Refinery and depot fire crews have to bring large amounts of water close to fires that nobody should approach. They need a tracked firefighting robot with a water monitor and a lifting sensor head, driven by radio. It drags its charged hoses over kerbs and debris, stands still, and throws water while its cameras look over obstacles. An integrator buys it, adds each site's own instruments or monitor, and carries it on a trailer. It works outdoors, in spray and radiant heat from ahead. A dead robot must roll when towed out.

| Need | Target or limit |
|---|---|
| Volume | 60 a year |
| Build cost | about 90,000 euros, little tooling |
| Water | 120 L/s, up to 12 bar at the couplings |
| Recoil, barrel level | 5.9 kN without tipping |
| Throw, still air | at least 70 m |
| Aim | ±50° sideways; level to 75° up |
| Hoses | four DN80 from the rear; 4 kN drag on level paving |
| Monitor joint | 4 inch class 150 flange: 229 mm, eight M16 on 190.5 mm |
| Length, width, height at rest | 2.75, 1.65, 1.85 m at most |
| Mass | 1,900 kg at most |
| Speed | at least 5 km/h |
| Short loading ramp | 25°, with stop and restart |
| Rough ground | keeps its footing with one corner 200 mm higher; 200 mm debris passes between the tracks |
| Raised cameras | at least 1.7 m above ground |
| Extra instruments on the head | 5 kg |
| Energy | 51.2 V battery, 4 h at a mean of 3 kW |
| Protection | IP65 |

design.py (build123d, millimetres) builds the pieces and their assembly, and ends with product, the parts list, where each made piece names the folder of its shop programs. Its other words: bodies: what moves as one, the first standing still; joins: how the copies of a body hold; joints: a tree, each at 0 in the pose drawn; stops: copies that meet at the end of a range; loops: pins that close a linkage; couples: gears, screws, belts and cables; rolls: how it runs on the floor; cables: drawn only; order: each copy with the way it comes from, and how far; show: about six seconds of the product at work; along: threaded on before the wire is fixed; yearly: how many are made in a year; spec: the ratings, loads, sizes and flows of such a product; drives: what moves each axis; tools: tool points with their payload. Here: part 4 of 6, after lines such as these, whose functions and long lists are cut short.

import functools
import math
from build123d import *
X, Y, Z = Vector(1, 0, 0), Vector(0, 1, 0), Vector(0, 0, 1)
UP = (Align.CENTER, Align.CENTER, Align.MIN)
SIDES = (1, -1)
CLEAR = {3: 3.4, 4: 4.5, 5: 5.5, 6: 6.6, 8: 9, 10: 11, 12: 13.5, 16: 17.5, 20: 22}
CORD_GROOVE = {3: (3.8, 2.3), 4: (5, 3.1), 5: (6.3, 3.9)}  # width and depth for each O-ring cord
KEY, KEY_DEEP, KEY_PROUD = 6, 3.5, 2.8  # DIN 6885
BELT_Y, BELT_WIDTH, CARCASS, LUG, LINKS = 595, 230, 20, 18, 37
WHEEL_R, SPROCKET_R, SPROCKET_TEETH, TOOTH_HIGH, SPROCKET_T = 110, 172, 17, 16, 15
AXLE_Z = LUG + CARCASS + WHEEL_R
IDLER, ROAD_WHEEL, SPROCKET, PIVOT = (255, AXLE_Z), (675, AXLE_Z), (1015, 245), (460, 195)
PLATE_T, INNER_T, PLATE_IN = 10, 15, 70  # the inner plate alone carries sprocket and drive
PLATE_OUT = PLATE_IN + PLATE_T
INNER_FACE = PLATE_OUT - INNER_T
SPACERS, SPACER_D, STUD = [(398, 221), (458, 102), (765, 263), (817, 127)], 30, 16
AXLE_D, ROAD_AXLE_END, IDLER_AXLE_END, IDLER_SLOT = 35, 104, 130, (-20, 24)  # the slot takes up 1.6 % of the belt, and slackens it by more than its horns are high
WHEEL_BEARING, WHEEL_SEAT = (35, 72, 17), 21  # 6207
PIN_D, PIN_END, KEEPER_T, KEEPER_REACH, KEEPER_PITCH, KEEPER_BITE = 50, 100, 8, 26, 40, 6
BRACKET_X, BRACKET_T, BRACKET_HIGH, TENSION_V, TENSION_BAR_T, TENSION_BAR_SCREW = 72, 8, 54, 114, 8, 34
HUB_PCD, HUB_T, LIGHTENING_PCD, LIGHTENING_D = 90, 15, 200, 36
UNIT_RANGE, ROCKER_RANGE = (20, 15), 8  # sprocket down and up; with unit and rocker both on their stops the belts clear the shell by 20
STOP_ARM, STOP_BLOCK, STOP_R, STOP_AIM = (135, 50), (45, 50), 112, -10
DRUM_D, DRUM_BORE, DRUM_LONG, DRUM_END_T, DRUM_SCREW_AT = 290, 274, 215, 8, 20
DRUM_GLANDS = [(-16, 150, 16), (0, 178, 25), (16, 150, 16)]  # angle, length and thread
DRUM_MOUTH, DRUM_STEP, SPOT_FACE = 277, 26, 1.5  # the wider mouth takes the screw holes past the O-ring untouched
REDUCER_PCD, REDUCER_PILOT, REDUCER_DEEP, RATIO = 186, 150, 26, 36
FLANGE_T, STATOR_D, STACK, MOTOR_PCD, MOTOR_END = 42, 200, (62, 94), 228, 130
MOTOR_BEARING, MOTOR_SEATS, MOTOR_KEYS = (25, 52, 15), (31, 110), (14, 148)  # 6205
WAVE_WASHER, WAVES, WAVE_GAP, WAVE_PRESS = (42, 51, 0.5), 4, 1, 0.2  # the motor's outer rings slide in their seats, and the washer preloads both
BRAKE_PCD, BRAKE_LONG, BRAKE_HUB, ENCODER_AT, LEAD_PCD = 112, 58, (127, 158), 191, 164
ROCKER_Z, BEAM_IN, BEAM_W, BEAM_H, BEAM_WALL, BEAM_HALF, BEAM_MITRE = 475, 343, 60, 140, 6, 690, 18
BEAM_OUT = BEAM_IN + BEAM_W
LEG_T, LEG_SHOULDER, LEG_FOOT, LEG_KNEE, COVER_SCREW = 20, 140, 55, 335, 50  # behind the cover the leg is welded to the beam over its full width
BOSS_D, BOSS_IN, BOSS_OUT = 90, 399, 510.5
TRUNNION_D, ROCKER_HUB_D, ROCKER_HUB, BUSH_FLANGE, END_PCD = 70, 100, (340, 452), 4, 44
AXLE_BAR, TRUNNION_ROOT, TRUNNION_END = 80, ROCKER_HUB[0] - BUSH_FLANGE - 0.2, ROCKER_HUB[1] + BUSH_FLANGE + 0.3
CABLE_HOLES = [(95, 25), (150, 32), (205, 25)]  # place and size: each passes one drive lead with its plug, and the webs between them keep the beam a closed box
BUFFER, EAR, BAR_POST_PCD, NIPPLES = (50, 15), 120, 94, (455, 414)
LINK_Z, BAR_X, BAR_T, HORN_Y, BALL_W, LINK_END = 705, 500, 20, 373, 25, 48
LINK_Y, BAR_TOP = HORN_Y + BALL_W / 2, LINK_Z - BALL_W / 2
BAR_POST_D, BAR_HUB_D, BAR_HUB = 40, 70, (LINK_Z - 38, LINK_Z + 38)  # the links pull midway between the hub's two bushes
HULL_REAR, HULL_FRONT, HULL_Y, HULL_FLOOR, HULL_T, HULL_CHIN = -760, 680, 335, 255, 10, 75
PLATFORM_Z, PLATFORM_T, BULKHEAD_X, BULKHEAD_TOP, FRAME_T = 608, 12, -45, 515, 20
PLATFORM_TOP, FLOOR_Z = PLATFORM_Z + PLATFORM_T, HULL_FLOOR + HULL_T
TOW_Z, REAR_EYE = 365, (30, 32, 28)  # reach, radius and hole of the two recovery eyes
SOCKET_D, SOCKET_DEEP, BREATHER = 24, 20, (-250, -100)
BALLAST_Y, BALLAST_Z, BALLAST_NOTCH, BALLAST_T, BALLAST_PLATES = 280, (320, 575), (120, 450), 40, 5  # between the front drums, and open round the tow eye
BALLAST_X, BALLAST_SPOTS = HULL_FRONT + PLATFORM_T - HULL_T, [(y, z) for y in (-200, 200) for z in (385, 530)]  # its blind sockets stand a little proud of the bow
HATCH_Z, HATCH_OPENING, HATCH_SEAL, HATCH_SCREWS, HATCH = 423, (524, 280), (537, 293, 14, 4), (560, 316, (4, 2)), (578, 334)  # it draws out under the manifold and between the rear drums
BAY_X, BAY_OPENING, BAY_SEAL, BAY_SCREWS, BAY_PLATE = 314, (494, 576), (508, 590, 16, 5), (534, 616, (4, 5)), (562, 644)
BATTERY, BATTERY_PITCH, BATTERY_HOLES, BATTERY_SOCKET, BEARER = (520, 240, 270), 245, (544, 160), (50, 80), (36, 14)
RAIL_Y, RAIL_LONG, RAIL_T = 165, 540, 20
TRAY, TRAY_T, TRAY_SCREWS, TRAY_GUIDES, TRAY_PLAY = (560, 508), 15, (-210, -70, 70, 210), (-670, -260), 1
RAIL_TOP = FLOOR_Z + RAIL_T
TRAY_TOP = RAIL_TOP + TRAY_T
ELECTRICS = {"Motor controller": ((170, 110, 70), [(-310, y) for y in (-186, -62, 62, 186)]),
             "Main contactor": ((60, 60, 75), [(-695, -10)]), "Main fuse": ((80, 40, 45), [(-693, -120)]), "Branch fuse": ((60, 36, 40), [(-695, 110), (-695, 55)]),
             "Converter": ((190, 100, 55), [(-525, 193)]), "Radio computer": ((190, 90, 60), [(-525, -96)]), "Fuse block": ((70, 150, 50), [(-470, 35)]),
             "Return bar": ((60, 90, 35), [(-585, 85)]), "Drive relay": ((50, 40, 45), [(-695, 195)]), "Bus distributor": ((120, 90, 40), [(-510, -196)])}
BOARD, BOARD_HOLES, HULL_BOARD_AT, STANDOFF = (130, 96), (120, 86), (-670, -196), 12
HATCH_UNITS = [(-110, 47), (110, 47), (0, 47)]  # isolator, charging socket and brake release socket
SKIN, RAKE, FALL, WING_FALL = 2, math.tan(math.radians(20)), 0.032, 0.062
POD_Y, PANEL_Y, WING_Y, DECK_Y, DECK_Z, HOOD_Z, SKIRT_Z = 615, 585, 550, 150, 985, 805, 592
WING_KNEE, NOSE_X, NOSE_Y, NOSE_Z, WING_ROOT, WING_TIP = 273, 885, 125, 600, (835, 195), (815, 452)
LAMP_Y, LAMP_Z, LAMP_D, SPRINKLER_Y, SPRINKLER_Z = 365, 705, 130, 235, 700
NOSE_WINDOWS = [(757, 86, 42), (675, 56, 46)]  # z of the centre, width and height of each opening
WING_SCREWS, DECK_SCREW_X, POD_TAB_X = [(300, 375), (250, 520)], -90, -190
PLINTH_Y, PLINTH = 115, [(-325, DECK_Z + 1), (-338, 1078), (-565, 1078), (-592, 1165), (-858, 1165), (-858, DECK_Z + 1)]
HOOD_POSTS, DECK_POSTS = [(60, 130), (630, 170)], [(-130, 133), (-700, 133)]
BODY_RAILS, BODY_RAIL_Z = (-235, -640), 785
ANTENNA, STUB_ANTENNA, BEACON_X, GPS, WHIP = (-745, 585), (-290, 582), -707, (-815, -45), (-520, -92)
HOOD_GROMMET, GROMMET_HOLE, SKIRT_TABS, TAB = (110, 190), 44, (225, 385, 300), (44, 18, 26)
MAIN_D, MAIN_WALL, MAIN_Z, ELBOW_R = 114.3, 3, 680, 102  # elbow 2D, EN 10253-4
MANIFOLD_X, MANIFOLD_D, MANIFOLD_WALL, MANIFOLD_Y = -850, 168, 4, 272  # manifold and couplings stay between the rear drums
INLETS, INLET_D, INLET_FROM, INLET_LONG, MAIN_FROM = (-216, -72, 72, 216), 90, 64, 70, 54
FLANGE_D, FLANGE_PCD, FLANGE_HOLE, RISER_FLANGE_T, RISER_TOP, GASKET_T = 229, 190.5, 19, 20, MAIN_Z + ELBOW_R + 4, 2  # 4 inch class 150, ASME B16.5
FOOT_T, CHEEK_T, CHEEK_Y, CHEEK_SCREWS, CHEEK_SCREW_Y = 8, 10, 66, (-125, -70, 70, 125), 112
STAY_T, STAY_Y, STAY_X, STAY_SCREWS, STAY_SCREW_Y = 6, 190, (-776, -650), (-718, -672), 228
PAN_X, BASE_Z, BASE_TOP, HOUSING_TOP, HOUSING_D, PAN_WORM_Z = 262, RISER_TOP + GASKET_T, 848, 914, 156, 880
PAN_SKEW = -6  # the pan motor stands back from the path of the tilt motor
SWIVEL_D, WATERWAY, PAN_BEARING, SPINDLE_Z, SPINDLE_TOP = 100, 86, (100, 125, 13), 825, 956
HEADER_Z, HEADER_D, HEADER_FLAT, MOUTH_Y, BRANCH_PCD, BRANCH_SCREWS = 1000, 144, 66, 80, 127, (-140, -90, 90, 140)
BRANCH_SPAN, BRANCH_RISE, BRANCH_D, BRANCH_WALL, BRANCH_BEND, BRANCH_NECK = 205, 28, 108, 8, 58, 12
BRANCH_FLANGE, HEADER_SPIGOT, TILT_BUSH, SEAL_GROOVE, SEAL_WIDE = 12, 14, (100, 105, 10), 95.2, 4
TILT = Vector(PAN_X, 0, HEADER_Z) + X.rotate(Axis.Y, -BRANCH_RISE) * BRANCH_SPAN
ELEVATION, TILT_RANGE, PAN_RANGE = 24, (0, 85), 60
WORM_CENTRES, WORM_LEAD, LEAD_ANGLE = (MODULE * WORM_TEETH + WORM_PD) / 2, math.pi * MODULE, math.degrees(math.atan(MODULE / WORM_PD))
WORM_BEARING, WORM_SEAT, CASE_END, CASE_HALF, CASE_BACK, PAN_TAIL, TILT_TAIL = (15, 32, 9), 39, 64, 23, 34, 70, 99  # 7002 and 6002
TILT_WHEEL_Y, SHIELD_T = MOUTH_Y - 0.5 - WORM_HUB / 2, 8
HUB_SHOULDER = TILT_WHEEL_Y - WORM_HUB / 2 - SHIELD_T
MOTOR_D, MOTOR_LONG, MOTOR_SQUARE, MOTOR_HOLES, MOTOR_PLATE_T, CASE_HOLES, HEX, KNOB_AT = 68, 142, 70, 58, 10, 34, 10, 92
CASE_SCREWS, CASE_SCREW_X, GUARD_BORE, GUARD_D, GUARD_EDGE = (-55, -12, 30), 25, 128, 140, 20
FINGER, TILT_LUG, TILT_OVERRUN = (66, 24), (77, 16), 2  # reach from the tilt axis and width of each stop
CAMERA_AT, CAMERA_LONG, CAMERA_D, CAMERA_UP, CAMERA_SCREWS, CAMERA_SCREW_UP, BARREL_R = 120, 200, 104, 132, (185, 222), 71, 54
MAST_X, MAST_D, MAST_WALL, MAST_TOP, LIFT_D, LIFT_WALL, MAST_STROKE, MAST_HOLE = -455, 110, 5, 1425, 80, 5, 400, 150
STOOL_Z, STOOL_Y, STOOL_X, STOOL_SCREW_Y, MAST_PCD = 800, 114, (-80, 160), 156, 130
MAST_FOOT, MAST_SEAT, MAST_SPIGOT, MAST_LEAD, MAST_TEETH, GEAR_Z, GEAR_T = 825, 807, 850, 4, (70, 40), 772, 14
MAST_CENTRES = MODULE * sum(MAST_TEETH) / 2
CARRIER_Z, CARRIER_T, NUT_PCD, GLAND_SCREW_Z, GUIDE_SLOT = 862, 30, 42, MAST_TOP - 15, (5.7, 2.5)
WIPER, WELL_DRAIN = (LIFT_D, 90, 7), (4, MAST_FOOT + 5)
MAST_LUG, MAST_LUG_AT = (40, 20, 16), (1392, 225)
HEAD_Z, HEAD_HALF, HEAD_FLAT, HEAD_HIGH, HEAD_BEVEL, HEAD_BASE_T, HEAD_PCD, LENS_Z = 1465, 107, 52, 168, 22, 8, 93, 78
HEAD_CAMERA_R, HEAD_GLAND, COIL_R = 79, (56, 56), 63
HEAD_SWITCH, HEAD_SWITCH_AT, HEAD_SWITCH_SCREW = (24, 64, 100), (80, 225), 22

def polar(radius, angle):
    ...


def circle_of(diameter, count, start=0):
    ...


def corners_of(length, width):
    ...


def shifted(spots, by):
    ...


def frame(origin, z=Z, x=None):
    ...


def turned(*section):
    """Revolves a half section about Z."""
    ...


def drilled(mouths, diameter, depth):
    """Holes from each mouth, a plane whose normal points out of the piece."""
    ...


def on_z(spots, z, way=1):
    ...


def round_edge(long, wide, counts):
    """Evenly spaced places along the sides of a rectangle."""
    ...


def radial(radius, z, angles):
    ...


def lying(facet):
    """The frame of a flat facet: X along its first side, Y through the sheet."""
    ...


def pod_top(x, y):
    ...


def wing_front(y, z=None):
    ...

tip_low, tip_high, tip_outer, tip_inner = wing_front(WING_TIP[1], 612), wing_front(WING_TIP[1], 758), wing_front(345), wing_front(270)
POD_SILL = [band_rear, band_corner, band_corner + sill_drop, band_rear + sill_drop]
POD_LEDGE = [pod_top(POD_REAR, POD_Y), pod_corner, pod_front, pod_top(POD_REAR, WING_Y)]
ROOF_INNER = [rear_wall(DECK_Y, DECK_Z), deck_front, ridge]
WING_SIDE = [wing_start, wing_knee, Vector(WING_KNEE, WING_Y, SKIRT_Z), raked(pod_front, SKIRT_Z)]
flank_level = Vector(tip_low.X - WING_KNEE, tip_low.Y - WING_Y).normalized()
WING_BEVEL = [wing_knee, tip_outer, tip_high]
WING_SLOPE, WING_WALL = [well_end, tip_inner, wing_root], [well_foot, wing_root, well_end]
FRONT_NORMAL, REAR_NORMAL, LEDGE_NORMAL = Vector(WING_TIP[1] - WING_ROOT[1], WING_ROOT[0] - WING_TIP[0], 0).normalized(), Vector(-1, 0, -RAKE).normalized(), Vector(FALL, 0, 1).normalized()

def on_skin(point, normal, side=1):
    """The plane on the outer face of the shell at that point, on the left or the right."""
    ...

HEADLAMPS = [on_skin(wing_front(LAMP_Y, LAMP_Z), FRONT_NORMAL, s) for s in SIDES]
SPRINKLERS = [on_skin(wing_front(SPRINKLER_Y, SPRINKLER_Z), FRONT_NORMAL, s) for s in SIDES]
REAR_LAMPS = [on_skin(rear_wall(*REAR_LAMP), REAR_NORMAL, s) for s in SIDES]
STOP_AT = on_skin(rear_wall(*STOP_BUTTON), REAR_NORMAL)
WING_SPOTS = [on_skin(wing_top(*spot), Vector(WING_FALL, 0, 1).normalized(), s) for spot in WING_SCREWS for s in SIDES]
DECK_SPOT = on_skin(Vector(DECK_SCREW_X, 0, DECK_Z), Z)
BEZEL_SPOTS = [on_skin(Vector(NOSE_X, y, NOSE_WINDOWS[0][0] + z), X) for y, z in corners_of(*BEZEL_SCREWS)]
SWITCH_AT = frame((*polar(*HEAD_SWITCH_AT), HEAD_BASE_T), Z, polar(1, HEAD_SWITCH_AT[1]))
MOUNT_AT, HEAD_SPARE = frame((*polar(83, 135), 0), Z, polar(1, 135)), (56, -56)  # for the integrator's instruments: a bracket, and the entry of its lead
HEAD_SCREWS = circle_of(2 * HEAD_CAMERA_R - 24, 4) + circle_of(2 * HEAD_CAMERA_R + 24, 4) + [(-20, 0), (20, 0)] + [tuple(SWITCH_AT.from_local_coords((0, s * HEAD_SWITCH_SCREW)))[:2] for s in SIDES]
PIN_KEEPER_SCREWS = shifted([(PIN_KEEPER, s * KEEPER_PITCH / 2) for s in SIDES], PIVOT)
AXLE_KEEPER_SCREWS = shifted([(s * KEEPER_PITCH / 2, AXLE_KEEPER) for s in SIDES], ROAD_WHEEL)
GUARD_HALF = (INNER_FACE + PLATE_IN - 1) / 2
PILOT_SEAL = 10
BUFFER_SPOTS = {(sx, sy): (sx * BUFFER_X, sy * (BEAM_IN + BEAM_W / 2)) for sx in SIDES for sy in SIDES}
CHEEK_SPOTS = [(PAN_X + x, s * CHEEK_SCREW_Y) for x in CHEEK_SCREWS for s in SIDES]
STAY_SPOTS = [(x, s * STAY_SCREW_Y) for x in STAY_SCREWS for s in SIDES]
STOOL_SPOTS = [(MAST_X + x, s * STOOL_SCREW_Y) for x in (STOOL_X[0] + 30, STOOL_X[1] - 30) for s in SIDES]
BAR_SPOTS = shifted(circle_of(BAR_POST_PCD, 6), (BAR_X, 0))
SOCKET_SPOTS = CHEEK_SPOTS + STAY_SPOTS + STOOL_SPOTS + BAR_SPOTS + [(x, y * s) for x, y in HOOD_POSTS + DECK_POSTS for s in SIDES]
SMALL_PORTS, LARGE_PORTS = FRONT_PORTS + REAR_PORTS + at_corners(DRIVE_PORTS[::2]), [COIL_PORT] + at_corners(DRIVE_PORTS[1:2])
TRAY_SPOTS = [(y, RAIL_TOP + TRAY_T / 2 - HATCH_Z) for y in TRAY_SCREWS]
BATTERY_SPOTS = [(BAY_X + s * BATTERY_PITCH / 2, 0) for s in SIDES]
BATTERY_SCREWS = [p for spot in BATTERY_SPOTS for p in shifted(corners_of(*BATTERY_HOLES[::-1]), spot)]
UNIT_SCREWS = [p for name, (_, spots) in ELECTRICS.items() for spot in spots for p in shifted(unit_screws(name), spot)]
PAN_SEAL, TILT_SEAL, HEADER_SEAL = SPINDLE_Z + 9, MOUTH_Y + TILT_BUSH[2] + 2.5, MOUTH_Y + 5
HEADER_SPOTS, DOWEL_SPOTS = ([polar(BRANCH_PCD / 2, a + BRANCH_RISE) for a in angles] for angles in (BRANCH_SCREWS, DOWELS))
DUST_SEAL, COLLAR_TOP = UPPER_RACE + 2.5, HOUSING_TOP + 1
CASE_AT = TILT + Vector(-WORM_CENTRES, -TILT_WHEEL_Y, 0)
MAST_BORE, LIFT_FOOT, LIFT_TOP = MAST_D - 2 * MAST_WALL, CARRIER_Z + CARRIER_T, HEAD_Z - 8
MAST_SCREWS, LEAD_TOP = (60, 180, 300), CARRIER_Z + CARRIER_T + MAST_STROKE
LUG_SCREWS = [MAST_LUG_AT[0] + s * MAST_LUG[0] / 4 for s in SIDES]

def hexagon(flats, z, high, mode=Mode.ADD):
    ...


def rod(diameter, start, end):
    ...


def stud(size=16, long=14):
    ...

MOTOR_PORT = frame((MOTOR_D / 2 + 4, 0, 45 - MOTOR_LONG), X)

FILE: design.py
def make_headlamp_lens():
    with BuildPart() as part:
        with BuildSketch(Plane.XZ):
            with BuildLine():
                Polyline((0, 13), (0, 1), (LAMP_D / 2 - 8, 1), (LAMP_D / 2 - 8, 5))
                TangentArc((0, 13), (LAMP_D / 2 - 8, 5), tangent=(1, 0))
            make_face()
        revolve(axis=Axis.Z)
    return part.part


def make_rear_lamp():
    with BuildPart() as part:
        turned((0, 0), (22, 0), (22, 35), (48, 60), (48, 120, 8), (0, 120))
        stud()
    return part.part


def make_sprinkler():
    with BuildPart() as part:
        hexagon(22, 0, 6)
        turned((0, -20), (8, -20), (8, 6), (6, 14), (0, 14))
        drilled(on_z([(0, 0)], 14), 4, 34)
    return part.part


def make_dome(diameter, high, size=16):
    """The beacon and the satellite antenna."""
    r = diameter / 2
    with BuildPart() as part:
        rod(diameter, 0, high)
        fillet(part.edges().sort_by(Axis.Z)[-1], r * 0.92)
        rod(diameter + 6, 0, high / 10)
        stud(size)
    return part.part


def make_antenna(diameter, high, foot, size=16):
    with BuildPart() as part:
        turned((0, 0), (foot / 2, 0), (foot / 2 - 1, min(high - 4, 90)), (diameter / 2, min(high - 3, 100)), (diameter / 2, high, 1), (0, high))
        stud(size)
    return part.part


def make_stop_button():
    with BuildPart() as part:
        turned((0, -45), (10, -45), (10, -16), (11, -16), (11, 0), (15, 0), (15, 16), (20, 18), (20, 28, 4), (0, 32))
    return part.part


NOSE_SENSOR = 70


def make_nose_sensor(wide, high):
    with BuildPart() as part:
        with BuildSketch():
            RectangleRounded(high + 6, wide + 6, 4)
        extrude(amount=NOSE_SENSOR)
        drilled(on_z([(0, -20), (0, 20)], 0, -1), 4, 10)
        drilled(on_z([(0, 0)], NOSE_SENSOR), 26, 2)
    return part.part


def make_head_camera():
    long = HEAD_HALF - SKIN - HEAD_CAMERA_R
    with BuildPart() as part:
        Box(40, 44, LENS_Z + 14, align=UP)
        with Locations(frame((0, 0, LENS_Z - HEAD_BASE_T - 2), X)):
            Cylinder(18, long, align=UP)
        drilled(on_z([(-12, 0), (12, 0)], 0, -1), 4, 10)
    return part.part


def make_gas_detector():
    with BuildPart() as part:
        turned((0, 0), (36, 0), (36, 120, 3), (18, 120), (18, 145, 2), (0, 145))
        drilled(on_z([(-20, 0), (20, 0)], 0, -1), 4, 10)
    return part.part


def make_head_switch():
    with BuildPart() as part:
        Box(*HEAD_SWITCH, align=UP)
        drilled(on_z([(0, s * HEAD_SWITCH_SCREW) for s in SIDES], 0, -1), 4, 10)
    return part.part


def make_lead_screw():  # Tr20 x 4
    with BuildPart() as part:
        hexagon(HEX, GEAR_Z + 0.3, GEAR_T)
        rod(WORM_BEARING[0], GEAR_Z + GEAR_T + 0.3, MAST_FOOT)
        rod(20, MAST_FOOT, LEAD_TOP)
        drilled(on_z([(0, 0)], GEAR_Z, -1) + on_z([(0, 0)], LEAD_TOP), 5, 12)
    return part.part


def make_lead_nut():
    with BuildPart() as part:
        turned((10.05, MAST_SPIGOT), (26, MAST_SPIGOT), (26, CARRIER_Z), (16, CARRIER_Z), (16, LIFT_FOOT), (10.05, LIFT_FOOT))
        drilled(on_z(circle_of(NUT_PCD, 3, 60), MAST_SPIGOT, -1), CLEAR[5], CARRIER_Z - MAST_SPIGOT)
        drilled(on_z(circle_of(NUT_PCD, 3, 60), MAST_SPIGOT, -1), 9, 6)
    return part.part


def make_grommet(hole=GROMMET_HOLE, wall=SKIN, lip=4):
    r, face = hole / 2, wall / 2
    with BuildPart() as part:
        turned((r - 6, -face - 3), (r + lip, -face - 3), (r + lip, -face), (r, -face), (r, face), (r + 4, face), (r + 4, face + 3), (r - 6, face + 3))
    return part.part


# ---- Where each copy sits, on which body, and how it goes in
PLACES, BODIES, JOINS = {}, {"hull": []}, []
JOINTS, STOPS, COUPLES, LOOPS, DRIVES, CABLES, ROLLING = [], [], [], [], [], [], []
PLAIN_NUTS = ("Nut M", "Thin nut", "Panel nut", "Lamp ring nut")


def listed(v):
    return [round(c, 3) + 0.0 for c in v]


class Bench:
    """A sub-assembly. It is laid out in the frame base; signs turn or mirror it to another corner of the robot, where each piece keeps its own X and Z."""

    def __init__(self, name, body, base=Plane.XY, signs=(1, 1)):
        self.name, self.body, self.base, self.signs, self.steps = name, body, base, signs, []

    def aside(self, name, body=None, base=None):
        return Bench(f"{self.name} {name}", body or self.body, base or self.base, self.signs)

    def point(self, p):
        p = self.base.from_local_coords(Vector(p))
        return Vector(p.X * self.signs[0], p.Y * self.signs[1], p.Z)

    def way(self, v):
        return self.point(v) - self.point((0, 0, 0))

    def place(self, piece, at, body=None):
        piece += ", thread lock" * (" screw M" in piece or piece.startswith(PLAIN_NUTS))  # the tracks shake them all
        PLACES.setdefault(piece, []).append(Plane(self.point(at.origin), self.way(at.x_dir), self.way(at.z_dir)).location)
        BODIES.setdefault(body or self.body, []).append(f"{piece}-{len(PLACES[piece])}")
        return f"{piece}-{len(PLACES[piece])}"

    def step(self, copies, way, travel, **words):
        if isinstance(way, list):
            words["path"] = [listed(self.way(move)) for move in way]
        elif self.steps and "in_place" not in words:
            words.update({"from": listed(self.way(way).normalized()), "travel": travel})
        self.steps.append({"put": copies, **words})

    def put(self, piece, at=Plane.XY, way=None, travel=150, body=None, **joins):
        """One copy, which comes along its own Z unless a way is given; weld=, press= and so on name what it is joined to."""
        copy = self.place(piece, at, body)
        self.step([copy], at.z_dir if way is None else way, travel)
        JOINS.extend([copy, other, kind] for kind, others in joins.items() for other in ([others] if isinstance(others, str) else others))
        return copy

    def each(self, piece, planes, way=None, travel=80, body=None, **joins):
        """Several copies; those that come the same way go in one step."""
        copies, ways = [self.place(piece, at, body) for at in planes], [at.z_dir if way is None else way for at in planes]
        for k, first in enumerate(ways):
            if first not in ways[:k]:
                self.step([copy for copy, its in zip(copies, ways) if its == first], first, travel)
        JOINS.extend([copy, other, kind] for kind, other in joins.items() for copy in copies)
        return copies

    def unit(self, parts, at, way, travel=150):
        """The parts of one bought unit, each with its body."""
        copies = [self.place(piece, at, body) for piece, body in parts.items()]
        self.step(copies, way, travel)
        return copies

    def bearing(self, size, at, way, inner, outer, shaft=None, seat=None, travel=150):
        rings = self.unit({f"Bearing {size} inner ring": inner, f"Bearing {size} outer ring": outer}, at, way, travel)
        JOINS.extend([ring, other, "press"] for ring, other in zip(rings, (shaft, seat)) if other)
        return rings

    def take(self, group, way=Z, travel=300):
        """Puts in what was built aside; way is in this bench's frame."""
        first = not self.steps
        self.steps.append({"group": group.name, "steps": group.steps})
        self.steps.append({"put": [f"@{group.name}"]}) if first else self.step([f"@{group.name}"], way, travel)

    def hinge(self, name, on, at, axis, **words):
        JOINTS.append({"name": name, "type": "hinge", "on": on, "moves": name, "at": listed(self.point(at)), "axis": listed(axis), **words})


def high(z, x=0, y=0):
    return Plane.XY.shift_origin((x, y, 0)).offset(z)


def inside(at, depth=SKIN):
    """The far face of the wall that a fitting stands on."""
    return Plane(at.origin - at.z_dir * depth, at.x_dir, -at.z_dir)


robot = Bench("robot", "hull")

# Hull weldment, MIG welded, and what lies in it. Cords and glands seal it to IP65; the gauged flame paths of a certified hull are left out
hull = robot.aside("hull")
HATCH_AT = frame((HULL_REAR, 0, HATCH_Z), X, Y)
belly = hull.put("Hull belly")
bay = hull.put("Bay frame", high(FLOOR_Z, BAY_X), travel=360, weld=belly)
bow = hull.put("Hull bow", way=X, weld=bay)
hull.each("Blind socket", [frame((BALLAST_X, *spot), X) for spot in BALLAST_SPOTS], -X, weld=bow)
bulkhead = hull.put("Bulkhead", high(FLOOR_Z, BULKHEAD_X), travel=360, weld=belly)
hull.each("Floor rail", on_z([(0, s * RAIL_Y) for s in SIDES], FLOOR_Z), travel=360, weld=belly)
hull.each("Tray guide", [frame((x, s * (TRAY[1] / 2 + TRAY_PLAY), FLOOR_Z), Z, X * s) for x in TRAY_GUIDES for s in SIDES], travel=360, weld=belly)
rear = hull.put("Rear wall", HATCH_AT, -X, weld=belly)
walls = [hull.put("Hull side", high(0, 0, s * (HULL_Y - HULL_T / 2)), Y * s, weld=[belly, bay, bow, bulkhead, rear]) for s in SIDES]
hull.put("Rocker axle", frame((0, 0, ROCKER_Z), Y), travel=950, weld=walls)
top = hull.aside("platform")
platform = top.put("Hull platform", high(PLATFORM_Z))
top.each("Blind socket", on_z(SOCKET_SPOTS, PLATFORM_TOP), -Z, weld=platform)
hull.take(top)
JOINS += [[platform, wall, "weld"] for wall in (bow, rear, *walls)]
hull.put("Tow eye", high(TOW_Z, HULL_FRONT), X, weld=bow)
robot.take(hull)
buffers = {corner: robot.put("Rocker buffer", frame((*spot, PLATFORM_Z), -Z), travel=40) for corner, spot in BUFFER_SPOTS.items()}
robot.each("Panel connector M16", on_z(SMALL_PORTS, PLATFORM_TOP))
robot.each("Panel connector M25", on_z(LARGE_PORTS, PLATFORM_TOP))
robot.put("Breather", high(PLATFORM_TOP, *BREATHER))


def in_groove(at, seal):
    return at.offset(-CORD_GROOVE[seal[3]][1] / 2)


def fit_board(bench, at):
    bench.put("Controller board", at.offset(STANDOFF))
    bench.each("Cap screw M3x6", [Plane(at.location * Location((*p, STANDOFF + 1.6))) for p in corners_of(*BOARD_HOLES)])


# The batteries are charged in place. Their plate is raised into the belly on a lift table, with the robot on ramps, and they are plugged in while it is still down
pack = robot.aside("batteries")
battery_plate = pack.put("Battery plate", high(FLOOR_Z, BAY_X))
pack.each("Battery bearer", [frame((BAY_X, s * BATTERY_HOLES[0] / 2, FLOOR_Z), Z, X * s) for s in SIDES], weld=battery_plate)
pack.put("Bay seal", in_groove(high(FLOOR_Z, BAY_X), BAY_SEAL))
pack.each("Battery", [frame((*spot, RAIL_TOP), Z, Y) for spot in BATTERY_SPOTS])
pack.each("Cap screw M10x20", on_z(BATTERY_SCREWS, RAIL_TOP + 6), travel=300)
robot.take(pack, -Z, 330)
robot.each("Sunk screw M8x20", on_z(shifted(round_edge(*BAY_SCREWS), (BAY_X, 0)), HULL_FLOOR, -1))
# The electronics are wired on the bench and pushed in through the rear wall; plugs and fuses are reached through the open hatch
tray = robot.aside("electronics")
tray.put("Electronics tray", high(TRAY_TOP))
tray.each("Standoff", on_z(shifted(corners_of(*BOARD_HOLES), HULL_BOARD_AT), TRAY_TOP))
fit_board(tray, high(TRAY_TOP, *HULL_BOARD_AT))
for piece, (_, spots) in ELECTRICS.items():
    tray.each(piece, on_z(spots, TRAY_TOP))
tray.each("Cap screw M5x12", on_z(UNIT_SCREWS, TRAY_TOP + 4))
robot.take(tray, -X, TRAY[0] + 80)
hatch = robot.aside("hatch", base=HATCH_AT)
hatch.put("Service hatch")
hatch.put("Hatch seal", in_groove(Plane.XY, HATCH_SEAL))
for piece, at in zip(("Main isolator", "Charging socket", "Brake release socket"), on_z(HATCH_UNITS, -HULL_T, -1)):
    hatch.put(piece, at)
robot.take(hatch, -X, 80)
hatch.steps = robot.steps
hatch.each("Cap screw M6x20", on_z(round_edge(*HATCH_SCREWS), -HULL_T, -1))
for piece, out in (("Bonded seal M6", HULL_T), ("Cap screw M6x25", HULL_T + 1)):
    hatch.each(piece, on_z(TRAY_SPOTS, -out, -1))

# Ballast, which helps the batteries to hold the robot down against the jet
BALLAST_FACE = BALLAST_X + BALLAST_PLATES * BALLAST_T
robot.each("Ballast stud M12x235", [frame((BALLAST_FACE + 17, *spot), X) for spot in BALLAST_SPOTS])
for k in range(BALLAST_PLATES):
    robot.put("Ballast plate", high(0, BALLAST_X + (k + 0.5) * BALLAST_T), X, 260)
robot.each("Nylon nut M12", [frame((BALLAST_FACE, *spot), X) for spot in BALLAST_SPOTS])

# Differential bar and rockers
robot.put("Bar post", high(PLATFORM_TOP, BAR_X))
robot.each("Cap screw M12x30", on_z(BAR_SPOTS, PLATFORM_TOP + 14))
bar = robot.aside("bar", "differential")

bar_hub = bar.put("Bar hub", high(BAR_HUB[0], BAR_X), weld=bar.put("Differential bar", high(BAR_TOP - BAR_T, BAR_X)))
for way, end in zip(SIDES, BAR_HUB):
    bar.put("Bar bush", frame((BAR_X, 0, end), Z * way), Z * -way, press=bar_hub)
bar.put("Grease nipple", frame((BAR_X + BAR_HUB_D / 2, 0, LINK_Z), X))
robot.take(bar)
robot.put("Bar washer", high(BAR_HUB[1] + BUSH_FLANGE + 0.3, BAR_X))
robot.put("Cap screw M12x25", high(BAR_HUB[1] + BUSH_FLANGE + 8.3, BAR_X))
robot.hinge("differential", "hull", (BAR_X, 0, LINK_Z), Z)
arms = {}
for s, side in zip(SIDES, ("left", "right")):
    rocker = Bench(f"{side} rocker", f"{side} rocker", signs=(s, s))
    on_axle = lambda y, way=1: frame((0, y, ROCKER_Z), Y * way, -Z)
    beam = rocker.put("Rocker beam", high(ROCKER_Z, 0, BEAM_IN + BEAM_W / 2))
    hub = rocker.put("Rocker hub", on_axle(ROCKER_HUB[0]), weld=beam)
    rocker.put("Rocker horn", high(ROCKER_Z + BEAM_H / 2, 0, HORN_Y - LEG_T / 2), weld=beam)
    bosses = []
    for sx in SIDES:
        leg = rocker.put("Rocker leg", high(PIVOT[1], sx * PIVOT[0], BEAM_OUT + LEG_T / 2), Y, weld=beam)
        bosses.append(rocker.put("Leg boss", frame((sx * PIVOT[0], BOSS_IN, PIVOT[1]), Y, X * sx), weld=leg))
        aim = polar(1, STOP_AIM)
        arms[sx * s, s] = rocker.put("Stop arm", frame((sx * PIVOT[0], BOSS_OUT - 0.5 - LEG_T, PIVOT[1]), Y, (sx * aim[0], 0, aim[1])), weld=bosses[-1])
    rocker.each("Grease nipple", [frame((sx * (PIVOT[0] + BOSS_D / 2), NIPPLES[0], PIVOT[1]), X * sx) for sx in SIDES] + [frame((0, NIPPLES[1], ROCKER_Z - ROCKER_HUB_D / 2), -Z)])
    for way, end, boss_end in zip(SIDES, ROCKER_HUB, (BOSS_IN, BOSS_OUT)):
        rocker.put("Rocker bush", on_axle(end, way), Y * -way, press=hub)
        for sx, boss in zip(SIDES, bosses):
            rocker.put("Pivot bush", frame((sx * PIVOT[0], boss_end, PIVOT[1]), Y * way), Y * -way, press=boss)
    robot.take(rocker, Y * s)
    rocker.steps = robot.steps
    end_face = frame((0, s * TRUNNION_END, ROCKER_Z), Y * s)
    robot.put("Axle end plate", end_face)
    robot.each("Cap screw M10x30", [Plane(end_face.location * Location((*p, 10))) for p in circle_of(END_PCD, 3)])
    rocker.put("Rocker cover", high(ROCKER_Z), Y)
    rocker.each("Cover screw M10x16", [frame((a * PIVOT[0] + b * COVER_SCREW, BEAM_OUT + LEG_T + SKIN, ROCKER_Z), Y) for a in SIDES for b in SIDES])
    rocker.put("Rocker cap", on_axle(ROCKER_HUB[1]), glue=hub)  # thread lock
    robot.hinge(rocker.body, "hull", (0, s * LINK_Y, ROCKER_Z), Y, range=[-ROCKER_RANGE, ROCKER_RANGE], holds_by="load")
    STOPS += [{"joint": rocker.body, "at": -sx * ROCKER_RANGE, "between": [beam, buffers[sx, s]]} for sx in SIDES]

    link = Bench(f"{side} link", f"{side} link", signs=(1, s))
    link.put("Link rod", frame((LINK_END, LINK_Y, LINK_Z), X, Z))
    eyes = [(frame((0, LINK_Y, LINK_Z), -X, Z), rocker.body), (frame((BAR_X, LINK_Y, LINK_Z), X, Y), "differential")]
    for eye, body in eyes:
        link.put("Jam nut M20", eye.offset(-LINK_END))
        link.unit({"Rod end": link.body, "Rod end ball": body}, eye, eye.z_dir)
    robot.take(link, Z)
    robot.put("Cap screw M20x45", frame((0, s * (LINK_Y + BALL_W / 2), LINK_Z), Y * s), body=rocker.body)
    robot.put("Cap screw M20x45", high(LINK_Z + BALL_W / 2, BAR_X, s * LINK_Y), body="differential")
    JOINTS.append({"name": link.body, "type": "ball", "on": rocker.body, "moves": link.body, "at": [0, s * LINK_Y, LINK_Z], "axis": [1, 0, 0]})
    LOOPS.append({"between": [link.body, "differential"], "type": "ball", "at": [BAR_X, s * LINK_Y, LINK_Z], "axis": [0, 0, 1]})


def beside(spot, v=0, way=1, x=None):
    """A frame on the track unit, so far outboard of the middle of its belt."""
    return frame((spot[0], BELT_Y + v, spot[1]), Y * way, x)


def build_drive(unit, rotor, face):
    """Motor, brake and encoder in their drum; its glands point along X of the face."""
    drive = unit.aside("drive", base=face)
    drive.put("Drive flange")
    drive.put("Pilot O-ring", high(PILOT_SEAL + SEAL_WIDE / 2), -Z)
    spindle = drive.aside("rotor", rotor)
    shaft = spindle.put("Motor shaft")
    magnets = spindle.put("Motor rotor", high(STACK[0]), -Z, glue=shaft)
    for z, way in zip(MOTOR_SEATS, (-Z, Z)):
        spindle.bearing(6205, high(z), way, rotor, unit.body, shaft=shaft)
    drive.take(spindle)
    can = drive.aside("stator")
    housing = can.put("Motor housing")
    can.put("Wave washer", high(MOTOR_SEATS[1] + MOTOR_BEARING[2] + WAVE_GAP / 2), -Z)
    stator = can.put("Motor stator", way=-Z, glue=housing)
    drive.take(can)
    drive.each("Cap screw M8x20", on_z(circle_of(MOTOR_PCD, 4, 45), FLANGE_T + 10))
    for z, out in zip(MOTOR_KEYS, (-60, 80)):
        drive.put("Key 16", frame((10 - KEY_DEEP, 0, z), X, Z), [X * 12, Z * out], body=rotor, press=shaft)
    drive.unit({"Brake": unit.body, "Brake disc": rotor}, high(MOTOR_END), Z)
    drive.put("Circlip 20", high(BRAKE_HUB[1]), body=rotor, snap=shaft)
    drive.each("Cap screw M6x70", on_z(circle_of(BRAKE_PCD, 3, 180), MOTOR_END + BRAKE_LONG))
    ring = drive.unit({"Encoder reader": unit.body, "Encoder ring": rotor}, high(MOTOR_END + BRAKE_LONG), Z)[1]
    JOINS.append([ring, shaft, "glue"])
    drive.each("Cap screw M3x16", on_z([(38, -9), (38, 9)], MOTOR_END + BRAKE_LONG + 12))
    drive.put("Drum O-ring", high(32), travel=200)
    drum = drive.aside("drum")
    drum.put("Drum end", high(DRUM_LONG - DRUM_END_T), weld=drum.put("Drum", high(8)))
    glands = [radial(DRUM_D / 2 - SPOT_FACE, z, [angle])[0] for angle, z, _ in DRUM_GLANDS]
    drum.each("Gland M16", glands[::2])
    drum.put("Gland M25", glands[1])
    drive.take(drum)
    drive.each("Button screw M8x20", radial(DRUM_D / 2, DRUM_SCREW_AT, (0, 90, 180, 270)))
    return drive, stator, magnets, glands


def build_wheel(unit, name, axle_piece, at):
    group = unit.aside(name, base=at)
    turning = f"{unit.name} {name}"
    wheel = group.put("Track wheel", body=turning)
    group.bearing(6207, high(WHEEL_SEAT), Z, unit.body, turning, seat=wheel)
    group.put(axle_piece, way=-Z, travel=260)
    group.bearing(6207, high(-WHEEL_SEAT - WHEEL_BEARING[2]), -Z, unit.body, turning, seat=wheel)
    for s, piece in zip(SIDES, ("Axle sleeve", "Inner sleeve")):
        group.put(piece, frame((0, 0, s * (WHEEL_SEAT + WHEEL_BEARING[2])), Z * s), travel=120)
    unit.take(group, Y)
    unit.hinge(turning, unit.body, at.origin, Y)
    return turning, wheel


def build_unit(name, sx, sy):
    unit = Bench(name, f"{name} unit", signs=(sx, sy))
    rocker, sprocket_body, rotor = f"{name.split()[1]} rocker", f"{name} sprocket", f"{name} rotor"
    unit.hinge(unit.body, rocker, beside(PIVOT).origin, Y, range=sorted(end * sx * swing for end, swing in zip(SIDES, UNIT_RANGE)), holds_by="load")
    unit.hinge(sprocket_body, unit.body, beside(SPROCKET).origin, Y)
    unit.hinge(rotor, unit.body, beside(SPROCKET).origin, Y)
    inner = unit.put("Inner plate", high(0, 0, BELT_Y - INNER_FACE - INNER_T / 2))
    unit.put("Mud guard", high(0, 0, BELT_Y - INNER_FACE + GUARD_HALF), Y, weld=inner)
    unit.each("Plate spacer", [beside(p) for p in SPACERS], weld=inner)
    unit.put("Tension bracket", beside(IDLER, -PLATE_OUT, -1), weld=inner)
    for end, swing in zip(SIDES, UNIT_RANGE):
        angle = STOP_AIM + end * swing
        spot = Vector(PIVOT) + Vector(STOP_R, end * (STOP_ARM[1] + STOP_BLOCK[1]) / 2).rotate(Axis.Z, angle)
        block = unit.put("Stop block", beside(tuple(spot), -PLATE_OUT, -1, X.rotate(Axis.Y, -angle)), weld=inner)
        STOPS.append({"joint": unit.body, "at": end * sx * swing, "between": [block, arms[sx, sy]]})
    face = beside(SPROCKET, -PLATE_OUT, -1, -X if sx > 0 else Z)
    sun, output = unit.place("Reducer input", face, rotor), unit.place("Reducer output", beside(SPROCKET, -PLATE_OUT, -1), sprocket_body)
    unit.step([unit.place("Reducer housing", face), output, sun], Y, 150)
    drive, stator, magnets, glands = build_drive(unit, rotor, face)
    unit.take(drive, -Y)
    unit.each("Cap screw M10x45", [beside(p, -INNER_FACE + 12) for p in shifted(circle_of(REDUCER_PCD, 8, 22.5), SPROCKET)])
    sprocket = unit.put("Sprocket", beside(SPROCKET), body=sprocket_body)
    unit.put("Hub plate", beside(SPROCKET, SPROCKET_T / 2), body=sprocket_body)
    unit.each("Cap screw M12x40", [beside(p, SPROCKET_T / 2 + 5) for p in shifted(circle_of(HUB_PCD, 6), SPROCKET)], body=sprocket_body)
    wheels = [build_wheel(unit, "idler", "Idler axle", beside(IDLER)), build_wheel(unit, "road wheel", "Road axle", beside(ROAD_WHEEL, x=Z))]
    outer = unit.aside("outer plate")
    outer.put("Tension bracket", beside(IDLER, PLATE_OUT), weld=outer.put("Outer plate", high(0, 0, BELT_Y + PLATE_IN + PLATE_T / 2)))
    unit.take(outer, Y)
    unit.each("Flange nut M16", [beside(p, PLATE_OUT) for p in SPACERS])
    for s in SIDES:
        unit.put("Keeper", beside((ROAD_WHEEL[0], AXLE_Z + AXLE_D / 2 - KEEPER_BITE), s * PLATE_OUT, s, Z), [Z * 10, Y * 150 * s])
        unit.each("Cap screw M10x20", [beside(p, s * (PLATE_OUT + KEEPER_T), s) for p in AXLE_KEEPER_SCREWS])
        pull = frame((IDLER[0] - BRACKET_X, BELT_Y + s * TENSION_V, AXLE_Z), -X, Z)
        unit.put("Lock nut M12", inside(pull, BRACKET_T), Y * s)
        unit.put("Tension bar", pull)
        unit.each("Button screw M6x16", [frame(pull.origin + (-TENSION_BAR_T, 0, up * TENSION_BAR_SCREW), -X) for up in SIDES], travel=30)
        unit.put("Hex bolt M12x100", pull.offset(TENSION_BAR_T))
    belt = unit.place("Rubber track", frame((0, BELT_Y, 0), Y * -sx * sy))
    unit.step([belt], Y, 0, in_place="wound")  # the endless belt is levered on together with the sprocket, the idler slackened
    robot.take(unit, Y * sy)
    unit.steps = robot.steps
    unit.put("Pivot pin", beside(PIVOT), -Y, 330)
    unit.put("Keeper", beside((PIVOT[0] + PIN_D / 2 - KEEPER_BITE, PIVOT[1]), PLATE_OUT), [X * 10, Y * 100])
    unit.each("Cap screw M10x20", [beside(p, PLATE_OUT + KEEPER_T) for p in PIN_KEEPER_SCREWS])
    for x, d in CABLE_HOLES:  # each goes round its lead once the plug is through
        unit.put(f"Split grommet {d}", high(ROCKER_Z + (BEAM_H - BEAM_WALL) / 2, x, BEAM_IN + BEAM_W / 2), travel=40, body=f"{unit.name.split()[1]} rocker")
    COUPLES.append({"follows": rotor, "drive": sprocket_body, "ratio": RATIO, "between": [sun, output], "unit": True})
    COUPLES.extend({"follows": turning, "drive": sprocket_body, "between": [wheel, sprocket], "belt": belt} for turning, wheel in wheels)
    DRIVES.append({"joint": sprocket_body, "by": [stator, magnets], "rated": 320, "peak": 640, "speed": 500, "brake": True})
    ROLLING.append(list(wheels[1]))
    return unit, drive, glands


UNITS = {(sx, sy): build_unit(f"{end} {side}", sx, sy) for sx, end in zip(SIDES, ("front", "rear")) for sy, side in zip(SIDES, ("left", "right"))}

# Pipework. The fire engine's pump opens and shuts the water, and each coupling has a check valve. Hoses are released by hand, without a remote catch
pipes = robot.aside("pipework")
manifold = pipes.put("Manifold", frame((MANIFOLD_X, 0, MAIN_Z), X, -Z))
ends = [frame((MANIFOLD_X, s * MANIFOLD_Y, MAIN_Z), Y * s, Z) for s in SIDES]
pipes.each("Manifold end", ends, weld=manifold)
stubs = [frame((MANIFOLD_X - INLET_FROM, y, MAIN_Z), -X, Y) for y in INLETS]
pipes.each("Inlet stub", stubs, weld=manifold)
main = pipes.put("Water main", frame((PAN_X - ELBOW_R, 0, MAIN_Z), -X, Z), X, weld=manifold)
riser = pipes.put("Riser elbow", high(MAIN_Z + ELBOW_R, PAN_X), X, weld=main)
flange = pipes.put("Riser flange", high(RISER_TOP - RISER_FLANGE_T, PAN_X), weld=riser)
pipes.each("Riser cheek", [frame((PAN_X, s * CHEEK_Y, PLATFORM_TOP), Z, X * s) for s in SIDES], -Z, weld=flange)
for side in ("left", "right"):
    pipes.put(f"Manifold stay {side}", high(PLATFORM_TOP), X, weld=manifold)
pipes.each("Hose coupling", [at.offset(INLET_LONG - 25) for at in stubs])
pipes.each("Hose barb", [frame(at.offset(10).origin, at.z_dir) for at in ends])
pipes.each("Drain plug", [Plane(at.location * Location((-60, 0, 10))) for at in ends])
robot.take(pipes)
robot.each("Cap screw M12x25", on_z(CHEEK_SPOTS, PLATFORM_TOP + CHEEK_T), travel=160)
robot.each("Cap screw M12x20", on_z(STAY_SPOTS, PLATFORM_TOP + STAY_T), travel=160)


def fit_gearmotor(bench, at, turning, clock=0, way=None):
    """The motor on the face at, its shaft along Z of that frame."""
    motor = bench.place("Gearmotor", at)
    shaft = bench.place("Gearmotor shaft", Plane(at.location * Rot(Z=clock)), turning)
    bench.step([motor, shaft], way or -at.z_dir, 60)
    bench.each("Cap screw M5x16", [inside(Plane(at.location * Location(p)), 8) for p in corners_of(MOTOR_HOLES, MOTOR_HOLES)], travel=150)
    bench.put("Gland M16", Plane(at.location * MOTOR_PORT.location), travel=30)
    return [motor, shaft]


# Mast
mast = robot.aside("mast", base=high(0, MAST_X))
mast.put("Mast stool", high(PLATFORM_TOP))
foot = mast.put("Mast foot")
mast.each("Cap screw M8x20", on_z(circle_of(MAST_PCD, 4, 45), STOOL_Z + 12))
for k in (0, 1):
    mast.bearing(6002, high(MAST_SEAT + k * WORM_BEARING[2]), Z, "lead screw", "hull", seat=foot)
mast.put("Circlip 32", high(MAST_SEAT + 2 * WORM_BEARING[2]), snap=foot)
lift = mast.aside("lift", "mast lift")
carrier = lift.put("Nut carrier", high(CARRIER_Z))
lift.put("Lift tube", high(LIFT_FOOT), weld=carrier)
lift.put("Guide ring", high(CARRIER_Z + 4.1), -Z, snap=carrier)
lead_screw, lead_nut = lift.unit({"Lead screw": "lead screw", "Lead nut": "mast lift"}, Plane.XY, -Z, 480)
lift.each("Cap screw M5x16", on_z(circle_of(NUT_PCD, 3, 60), MAST_SPIGOT + 6, -1))
top_washer = lift.put("End washer", high(LEAD_TOP), travel=220, body="lead screw")
lift.put("Cap screw M5x12", high(LEAD_TOP + 3), travel=220, body="lead screw")
mast.take(lift, travel=560)
mast.put("Gear sleeve", high(GEAR_Z + GEAR_T), -Z, body="lead screw")
lead_gear = mast.put("Mast gear", high(GEAR_Z), -Z, body="lead screw")
MESH = 180 / MAST_TEETH[0]
motor_gear = mast.put("Mast motor gear", frame((MAST_CENTRES, 0, GEAR_Z), Z, polar(1, MESH)), -Z, body="mast motor")
mast_motor = fit_gearmotor(mast, frame((MAST_CENTRES, 0, STOOL_Z), -Z), "mast motor", -MESH)
for x, body in ((0, "lead screw"), (MAST_CENTRES, "mast motor")):
    mast.put("End washer", frame((x, 0, GEAR_Z), -Z), body=body)
    mast.put("Cap screw M5x12", frame((x, 0, GEAR_Z - 3), -Z), body=body)
mast.put("Mast tube", high(MAST_FOOT), travel=700)
gland = mast.put("Mast gland", high(MAST_TOP))
mast.put("Mast wiper", high(MAST_TOP + 8 - WIPER[2]), press=gland)
mast.each("Mast lug", radial(MAST_D / 2, MAST_LUG_AT[0], MAST_LUG_AT[1:]))
mast.each("Button screw M5x20", [at for z in LUG_SCREWS for at in radial(MAST_D / 2 + MAST_LUG[2], z, MAST_LUG_AT[1:])])
mast.each("Button screw M6x12", radial(MAST_D / 2, MAST_FOOT + 12, MAST_SCREWS) + radial(MAST_D / 2, GLAND_SCREW_Z, MAST_SCREWS), travel=30)
mast.each("Guide screw M8x16", radial(LIFT_D / 2 - GUIDE_SLOT[1] + 16.3, GLAND_SCREW_Z, [0]), travel=30, glue=gland)  # set clear of the slot's floor, and held there by thread lock
mast.put("Head flange", high(HEAD_Z), body="mast lift")
mast.each("Button screw M5x20", radial(53, HEAD_Z - 19, MAST_SCREWS), body="mast lift")
robot.take(mast)
robot.each("Cap screw M12x25", on_z(STOOL_SPOTS, PLATFORM_TOP + FOOT_T), travel=200)
JOINTS.append({"name": "mast lift", "type": "slide", "on": "hull", "moves": "mast lift", "at": [MAST_X, 0, CARRIER_Z], "axis": [0, 0, 1], "range": [0, MAST_STROKE]})
mast.hinge("lead screw", "hull", (0, 0, GEAR_Z), Z)
mast.hinge("mast motor", "hull", (MAST_CENTRES, 0, GEAR_Z), Z)
STOPS += [{"joint": "mast lift", "at": 0, "between": [lead_nut, foot]}, {"joint": "mast lift", "at": MAST_STROKE, "between": [lead_nut, top_washer]}]
COUPLES += [{"follows": "lead screw", "drive": "mast lift", "ratio": -360 / MAST_LEAD, "between": [lead_screw, lead_nut], "unit": True},
            {"follows": "mast motor", "drive": "lead screw", "ratio": -MAST_TEETH[1] / MAST_TEETH[0], "between": [motor_gear, lead_gear]}]
DRIVES.append({"joint": "mast lift", "by": mast_motor, "rated": 500, "peak": 1200, "speed": 28, "brake": True})

# Body shell, welded aside and lowered onto its posts
shell = robot.aside("shell")
deck = shell.put("Centre deck")
wing_deck = shell.put("Wing deck", way=X, weld=deck)
well = shell.put("Well wall", way=-Z, weld=wing_deck)
hood = shell.put("Hood", way=-Z, weld=well)
edges = []
for s, side in zip(SIDES, ("left", "right")):
    half = Bench(side, "hull", signs=(1, s))
    half.steps = shell.steps
    wall = half.put("Wing wall", lying(WING_WALL), Y, weld=hood)
    slope = half.put("Wing slope", lying(WING_SLOPE), Z - Y, weld=[wing_deck, wall])
    inner = half.put("Pod slope", lying(ROOF_INNER), Z, weld=deck)
    front = half.put(f"Pod front {side}", way=X + Z, weld=[inner, wing_deck])
    roof = half.put(f"Pod roof {side}", weld=[inner, front])
    ledge = half.put("Pod ledge", lying(POD_LEDGE), Z, weld=roof)
    bevel = half.put("Wing bevel", lying(WING_BEVEL), Y + Z, weld=wing_deck)
    flank = half.put(f"Wing side {side}", way=Y, weld=[wing_deck, bevel])
    pod = half.put(f"Pod side {side}", way=Y, weld=[ledge, front])
    sill = half.put("Pod sill", lying(POD_SILL), Y - Z, weld=pod)
    panel = half.put(f"Pod panel {side}", way=-Z, weld=[pod, sill])
    edges.append((flank, pod, panel))
nose = shell.put("Nose", way=X, weld=[hood, edges[0][0], edges[1][0]])
shell.put("Rear panel", way=-X, weld=[deck, edges[0][1], edges[1][1]])
for x in BODY_RAILS:
    shell.put("Body rail", high(BODY_RAIL_Z, x), -Z, 260, weld=[edges[0][2], edges[1][2]])
FLANK_IN = flank_level.cross(Z)
flank_at = WING_SIDE[2] + (tip_low - WING_SIDE[2]) * ((SKIRT_TABS[1] - WING_KNEE) / (WING_TIP[0] - WING_KNEE))
for s, (flank, _, panel) in zip(SIDES, edges):
    half = Bench("tabs", "hull", signs=(1, s))
    half.steps = shell.steps
    for spot, inward, sheet in ((Vector(SKIRT_TABS[0], WING_Y, SKIRT_Z), -Y, flank), (flank_at, FLANK_IN, flank), (wing_front(SKIRT_TABS[2], NOSE_Z + 5), -FRONT_NORMAL, nose),
                                (Vector(POD_TAB_X, PANEL_Y, SKIRT_Z + 3), -Y, panel)):
        half.put("Skirt tab", frame(spot + inward * (SKIN / 2), Z, inward), -Z, weld=sheet)
plinth = shell.put("Plinth top", weld=deck)
for s in SIDES:
    shell.put("Plinth side", high(0, 0, s * (PLINTH_Y - SKIN / 2)), Y * s + Z, weld=[plinth, deck])
shell.put("Window bezel", on_skin(Vector(NOSE_X, 0, NOSE_WINDOWS[0][0]), X))
for screw, nut, spots, grip, reach in (("Button screw M4x12", "Nylon nut M4", [at.offset(SKIN) for at in BEZEL_SPOTS], 2 * SKIN, 30), ("Button screw M6x12", "Nylon nut M6", [*WING_SPOTS, DECK_SPOT], SKIN, 250)):
    shell.each(screw, spots, travel=30)
    shell.each(nut, [inside(at, grip) for at in spots], travel=reach)
SENSOR_X = NOSE_X - SKIN - NOSE_SENSOR
shell.put("Nose bracket", frame((SENSOR_X - 3, 0, 0), X, Z), -Z, 250, weld=hood)
for piece, (z, _, _) in zip(("Nose camera", "Range finder"), NOSE_WINDOWS):
    shell.put(piece, frame((SENSOR_X, 0, z), X, Z), -Z, 250)
shell.each("Cap screw M4x12", [frame((SENSOR_X - 3, s * 20, z), -X) for z, _, _ in NOSE_WINDOWS for s in SIDES])
for at in HEADLAMPS:
    shell.unit({"Headlamp": "hull", "Headlamp lens": "hull"}, at, at.z_dir)
    shell.put("Lamp ring nut", inside(at))
ANTENNAS, STUB_ANTENNAS = ([on_skin(pod_top(*spot), LEDGE_NORMAL, s) for s in SIDES] for spot in (ANTENNA, STUB_ANTENNA))
TOWER = PLINTH[3][1] + SKIN / 2
for piece, spots in (("Sprinkler", SPRINKLERS), ("Rear lamp", REAR_LAMPS), ("Rod antenna", ANTENNAS), ("Stub antenna", STUB_ANTENNAS), ("Beacon", [high(TOWER, BEACON_X)]), ("Satellite antenna", [high(TOWER, *GPS)])):
    shell.each(piece, spots)
    for at in spots:
        inboard = Vector(max(-700 - at.origin.X, 0), -0.2 * at.origin.Y, 0)
        shell.put("Panel nut M16", inside(at), [at.z_dir * -(215 if at.origin.Z > TOWER - 1 else 25), *[inboard] * (at.origin.X < -200 and inboard.length > 1), Z * -600])
for piece, nut, at in (("Whip antenna", "Thin nut M8", high(PLINTH[1][1] + SKIN / 2, *WHIP)), ("Emergency stop button", "Panel nut M22", STOP_AT)):
    shell.put(piece, at)
    shell.put(nut, inside(at), travel=60)
shell.put("Grommet", high(HOOD_Z, *HOOD_GROMMET))
for piece, spots in (("Hood post", HOOD_POSTS), ("Deck post", DECK_POSTS)):
    robot.each(piece, on_z([(x, y * s) for x, y in spots for s in SIDES], PLATFORM_TOP))
robot.take(shell, travel=950)
for spots, z in ((HOOD_POSTS, HOOD_Z), (DECK_POSTS, DECK_Z)):
    robot.each("Button screw M8x16", on_z([(x, y * s) for x, y in spots for s in SIDES], z + SKIN / 2))

# Sensor head
head = robot.aside("head", "mast lift", high(HEAD_Z, MAST_X))
head_base = head.put("Head base")
head.each("Head camera", [frame((*polar(HEAD_CAMERA_R, a), HEAD_BASE_T), Z, polar(1, a)) for a in (0, 90, 180, 270)])
head.put("Gas detector", high(HEAD_BASE_T))
head.put("Head network hub", SWITCH_AT)
head.put("Gland M25", frame((*HEAD_GLAND, 0), -Z))
head.put("Drain plug", frame((*HEAD_SPARE, 0), -Z))  # gives way to a gland for the lead of an added instrument
head.each("Cap screw M4x16", on_z(HEAD_SCREWS, 0, -1))
robot.take(head)
head.steps = robot.steps
head.each("Cap screw M6x20", on_z(circle_of(HEAD_PCD, 4, 45), HEAD_BASE_T), travel=180)
cowl = head.aside("cowl")
halves = [cowl.put("Head half", high(-2))]
halves.append(cowl.put("Head half", frame((0, 0, -2), Z, -X), -Y, weld=halves[0]))
cowl.put("Head cap", high(-2), weld=halves)
for k, at in enumerate(radial(HEAD_HALF + SKIN / 2, LENS_Z - 2, (0, 90, 180, 270))):
    cowl.put("Lens bezel", at, travel=30, glue=halves[k // 2])
head.take(cowl)
head.each("Button screw M4x10", radial(HEAD_HALF + SKIN / 2, HEAD_BASE_T / 2, (0, 90, 180, 270)))

# Monitor
turret = robot.aside("monitor", "pan")
header_at = frame((PAN_X, 0, HEADER_Z), -Y)
header = turret.put("Header", header_at)
spindle = turret.put("Pan spindle", high(0, PAN_X), -Z, weld=header)
turret.put("Case bracket", high(HEADER_Z, PAN_X, CASE_AT.Y + CASE_HALF), X + Z, weld=header)
turret.put("Pan lug", high(COLLAR_TOP, PAN_X), X, weld=spindle)
turret.each("Dowel", [frame((PAN_X + x, s * (MOUTH_Y - 13), HEADER_Z + z), Y * s) for s in SIDES for x, z in DOWEL_SPOTS], press=header)  # m6 pins in reamed holes, both drawn at the nominal size
HOUSING_AT = frame((PAN_X, 0, 0), Z, polar(1, PAN_SKEW))
on_housing = lambda spots, z, way=1: [Plane(HOUSING_AT.location * at.location) for at in on_z(spots, z, way)]
MESHES = {"pan": Plane(HOUSING_AT.location * frame((-WORM_CENTRES, 0, PAN_WORM_Z), Y).location), "tilt": frame(CASE_AT)}


def fit_far_bearing(bench, axis, back):
    """The shim, chosen to take up the worm's end play, the bearing on it and the grease nipple."""
    mesh = MESHES[axis]
    bench.put("Shim", mesh.offset(WORM_SEAT + WORM_BEARING[2]), -mesh.z_dir, 200)
    bench.bearing(7002, mesh.offset(WORM_SEAT), -mesh.z_dir, f"{axis} worm", bench.body, travel=200)
    bench.put("Grease nipple", frame(mesh.origin - mesh.x_dir * back, -mesh.x_dir))


case = turret.aside("worm case")
worm_case = case.put("Worm case", MESHES["tilt"])
fit_far_bearing(case, "tilt", CASE_BACK)
turret.take(case, X)
turret.each("Cap screw M6x20", [frame(CASE_AT + (-CASE_SCREW_X, CASE_HALF + FOOT_T, z), Y) for z in CASE_SCREWS])
turret.each("Swivel O-ring", [frame((PAN_X, s * (HEADER_SEAL + SEAL_WIDE / 2), HEADER_Z), Y * s) for s in SIDES])
AIM, RISE = X.rotate(Axis.Y, -ELEVATION), X.rotate(Axis.Y, -BRANCH_RISE)
ABOVE = AIM.cross(Y)
barrel_at, hub_at = frame(TILT, AIM, -ABOVE), frame(TILT, -Y, AIM)
gun = turret.aside("barrel", "tilt")
tilt_hub = gun.put("Tilt hub", hub_at)
barrel = gun.put("Barrel", barrel_at, weld=tilt_hub)
gun.put("Camera bracket", frame(TILT + AIM * (sum(CAMERA_SCREWS) / 2) + ABOVE * BARREL_R, ABOVE, AIM), weld=barrel)
gun.put("Barrel rib", frame(TILT + ABOVE * (BARREL_R - 3), ABOVE, AIM), weld=barrel)
for s, end in zip(SIDES, TILT_RANGE):
    outward = -X.rotate(Axis.Y, end - s * TILT_OVERRUN - ELEVATION)
    gun.put("Tilt lug", frame(TILT + Y * (CASE_AT.Y + CASE_HALF + FOOT_T * (s > 0)), Y * -s, outward), outward, weld=tilt_hub)
gun.put("Gear shield", hub_at.offset(HUB_SHOULDER))
gun.put("Shield O-ring", hub_at.offset(HUB_SHOULDER + SHIELD_T / 2))
gun.put("Key 20", frame(TILT - Y * TILT_WHEEL_Y + AIM * (SWIVEL_D / 2 - KEY_DEEP), AIM, Y), [AIM * 6, Y * -80], press=tilt_hub)
tilt_wheel = gun.put("Worm wheel", frame(TILT - Y * TILT_WHEEL_Y, Y, AIM), -Y, press=tilt_hub)
gun.put("Thrust sleeve", frame(TILT + Y * HUB_SHOULDER, Y))
for s in SIDES:
    gun.put("Swivel O-ring", frame(TILT + Y * s * (TILT_SEAL + SEAL_WIDE / 2), Y * s))
for s in (-1, 1):
    bend = turret.aside(f"{'left' if s > 0 else 'right'} branch")
    casting = bend.put("Branch", frame((PAN_X, s * MOUTH_Y, HEADER_Z), RISE.cross(Y * s), RISE))
    bend.put("Tilt bush", frame(TILT + Y * s * MOUTH_Y, Y * s), Y * -s, press=casting)
    turret.take(bend, Y * s)
    turret.each("Cap screw M8x25", [frame((PAN_X + x, s * (MOUTH_Y + BRANCH_FLANGE), HEADER_Z + z), Y * s) for x, z in HEADER_SPOTS], travel=150)
    if s < 0:
        turret.take(gun, Y)
tie = turret.put("Tie rod", hub_at, travel=450)
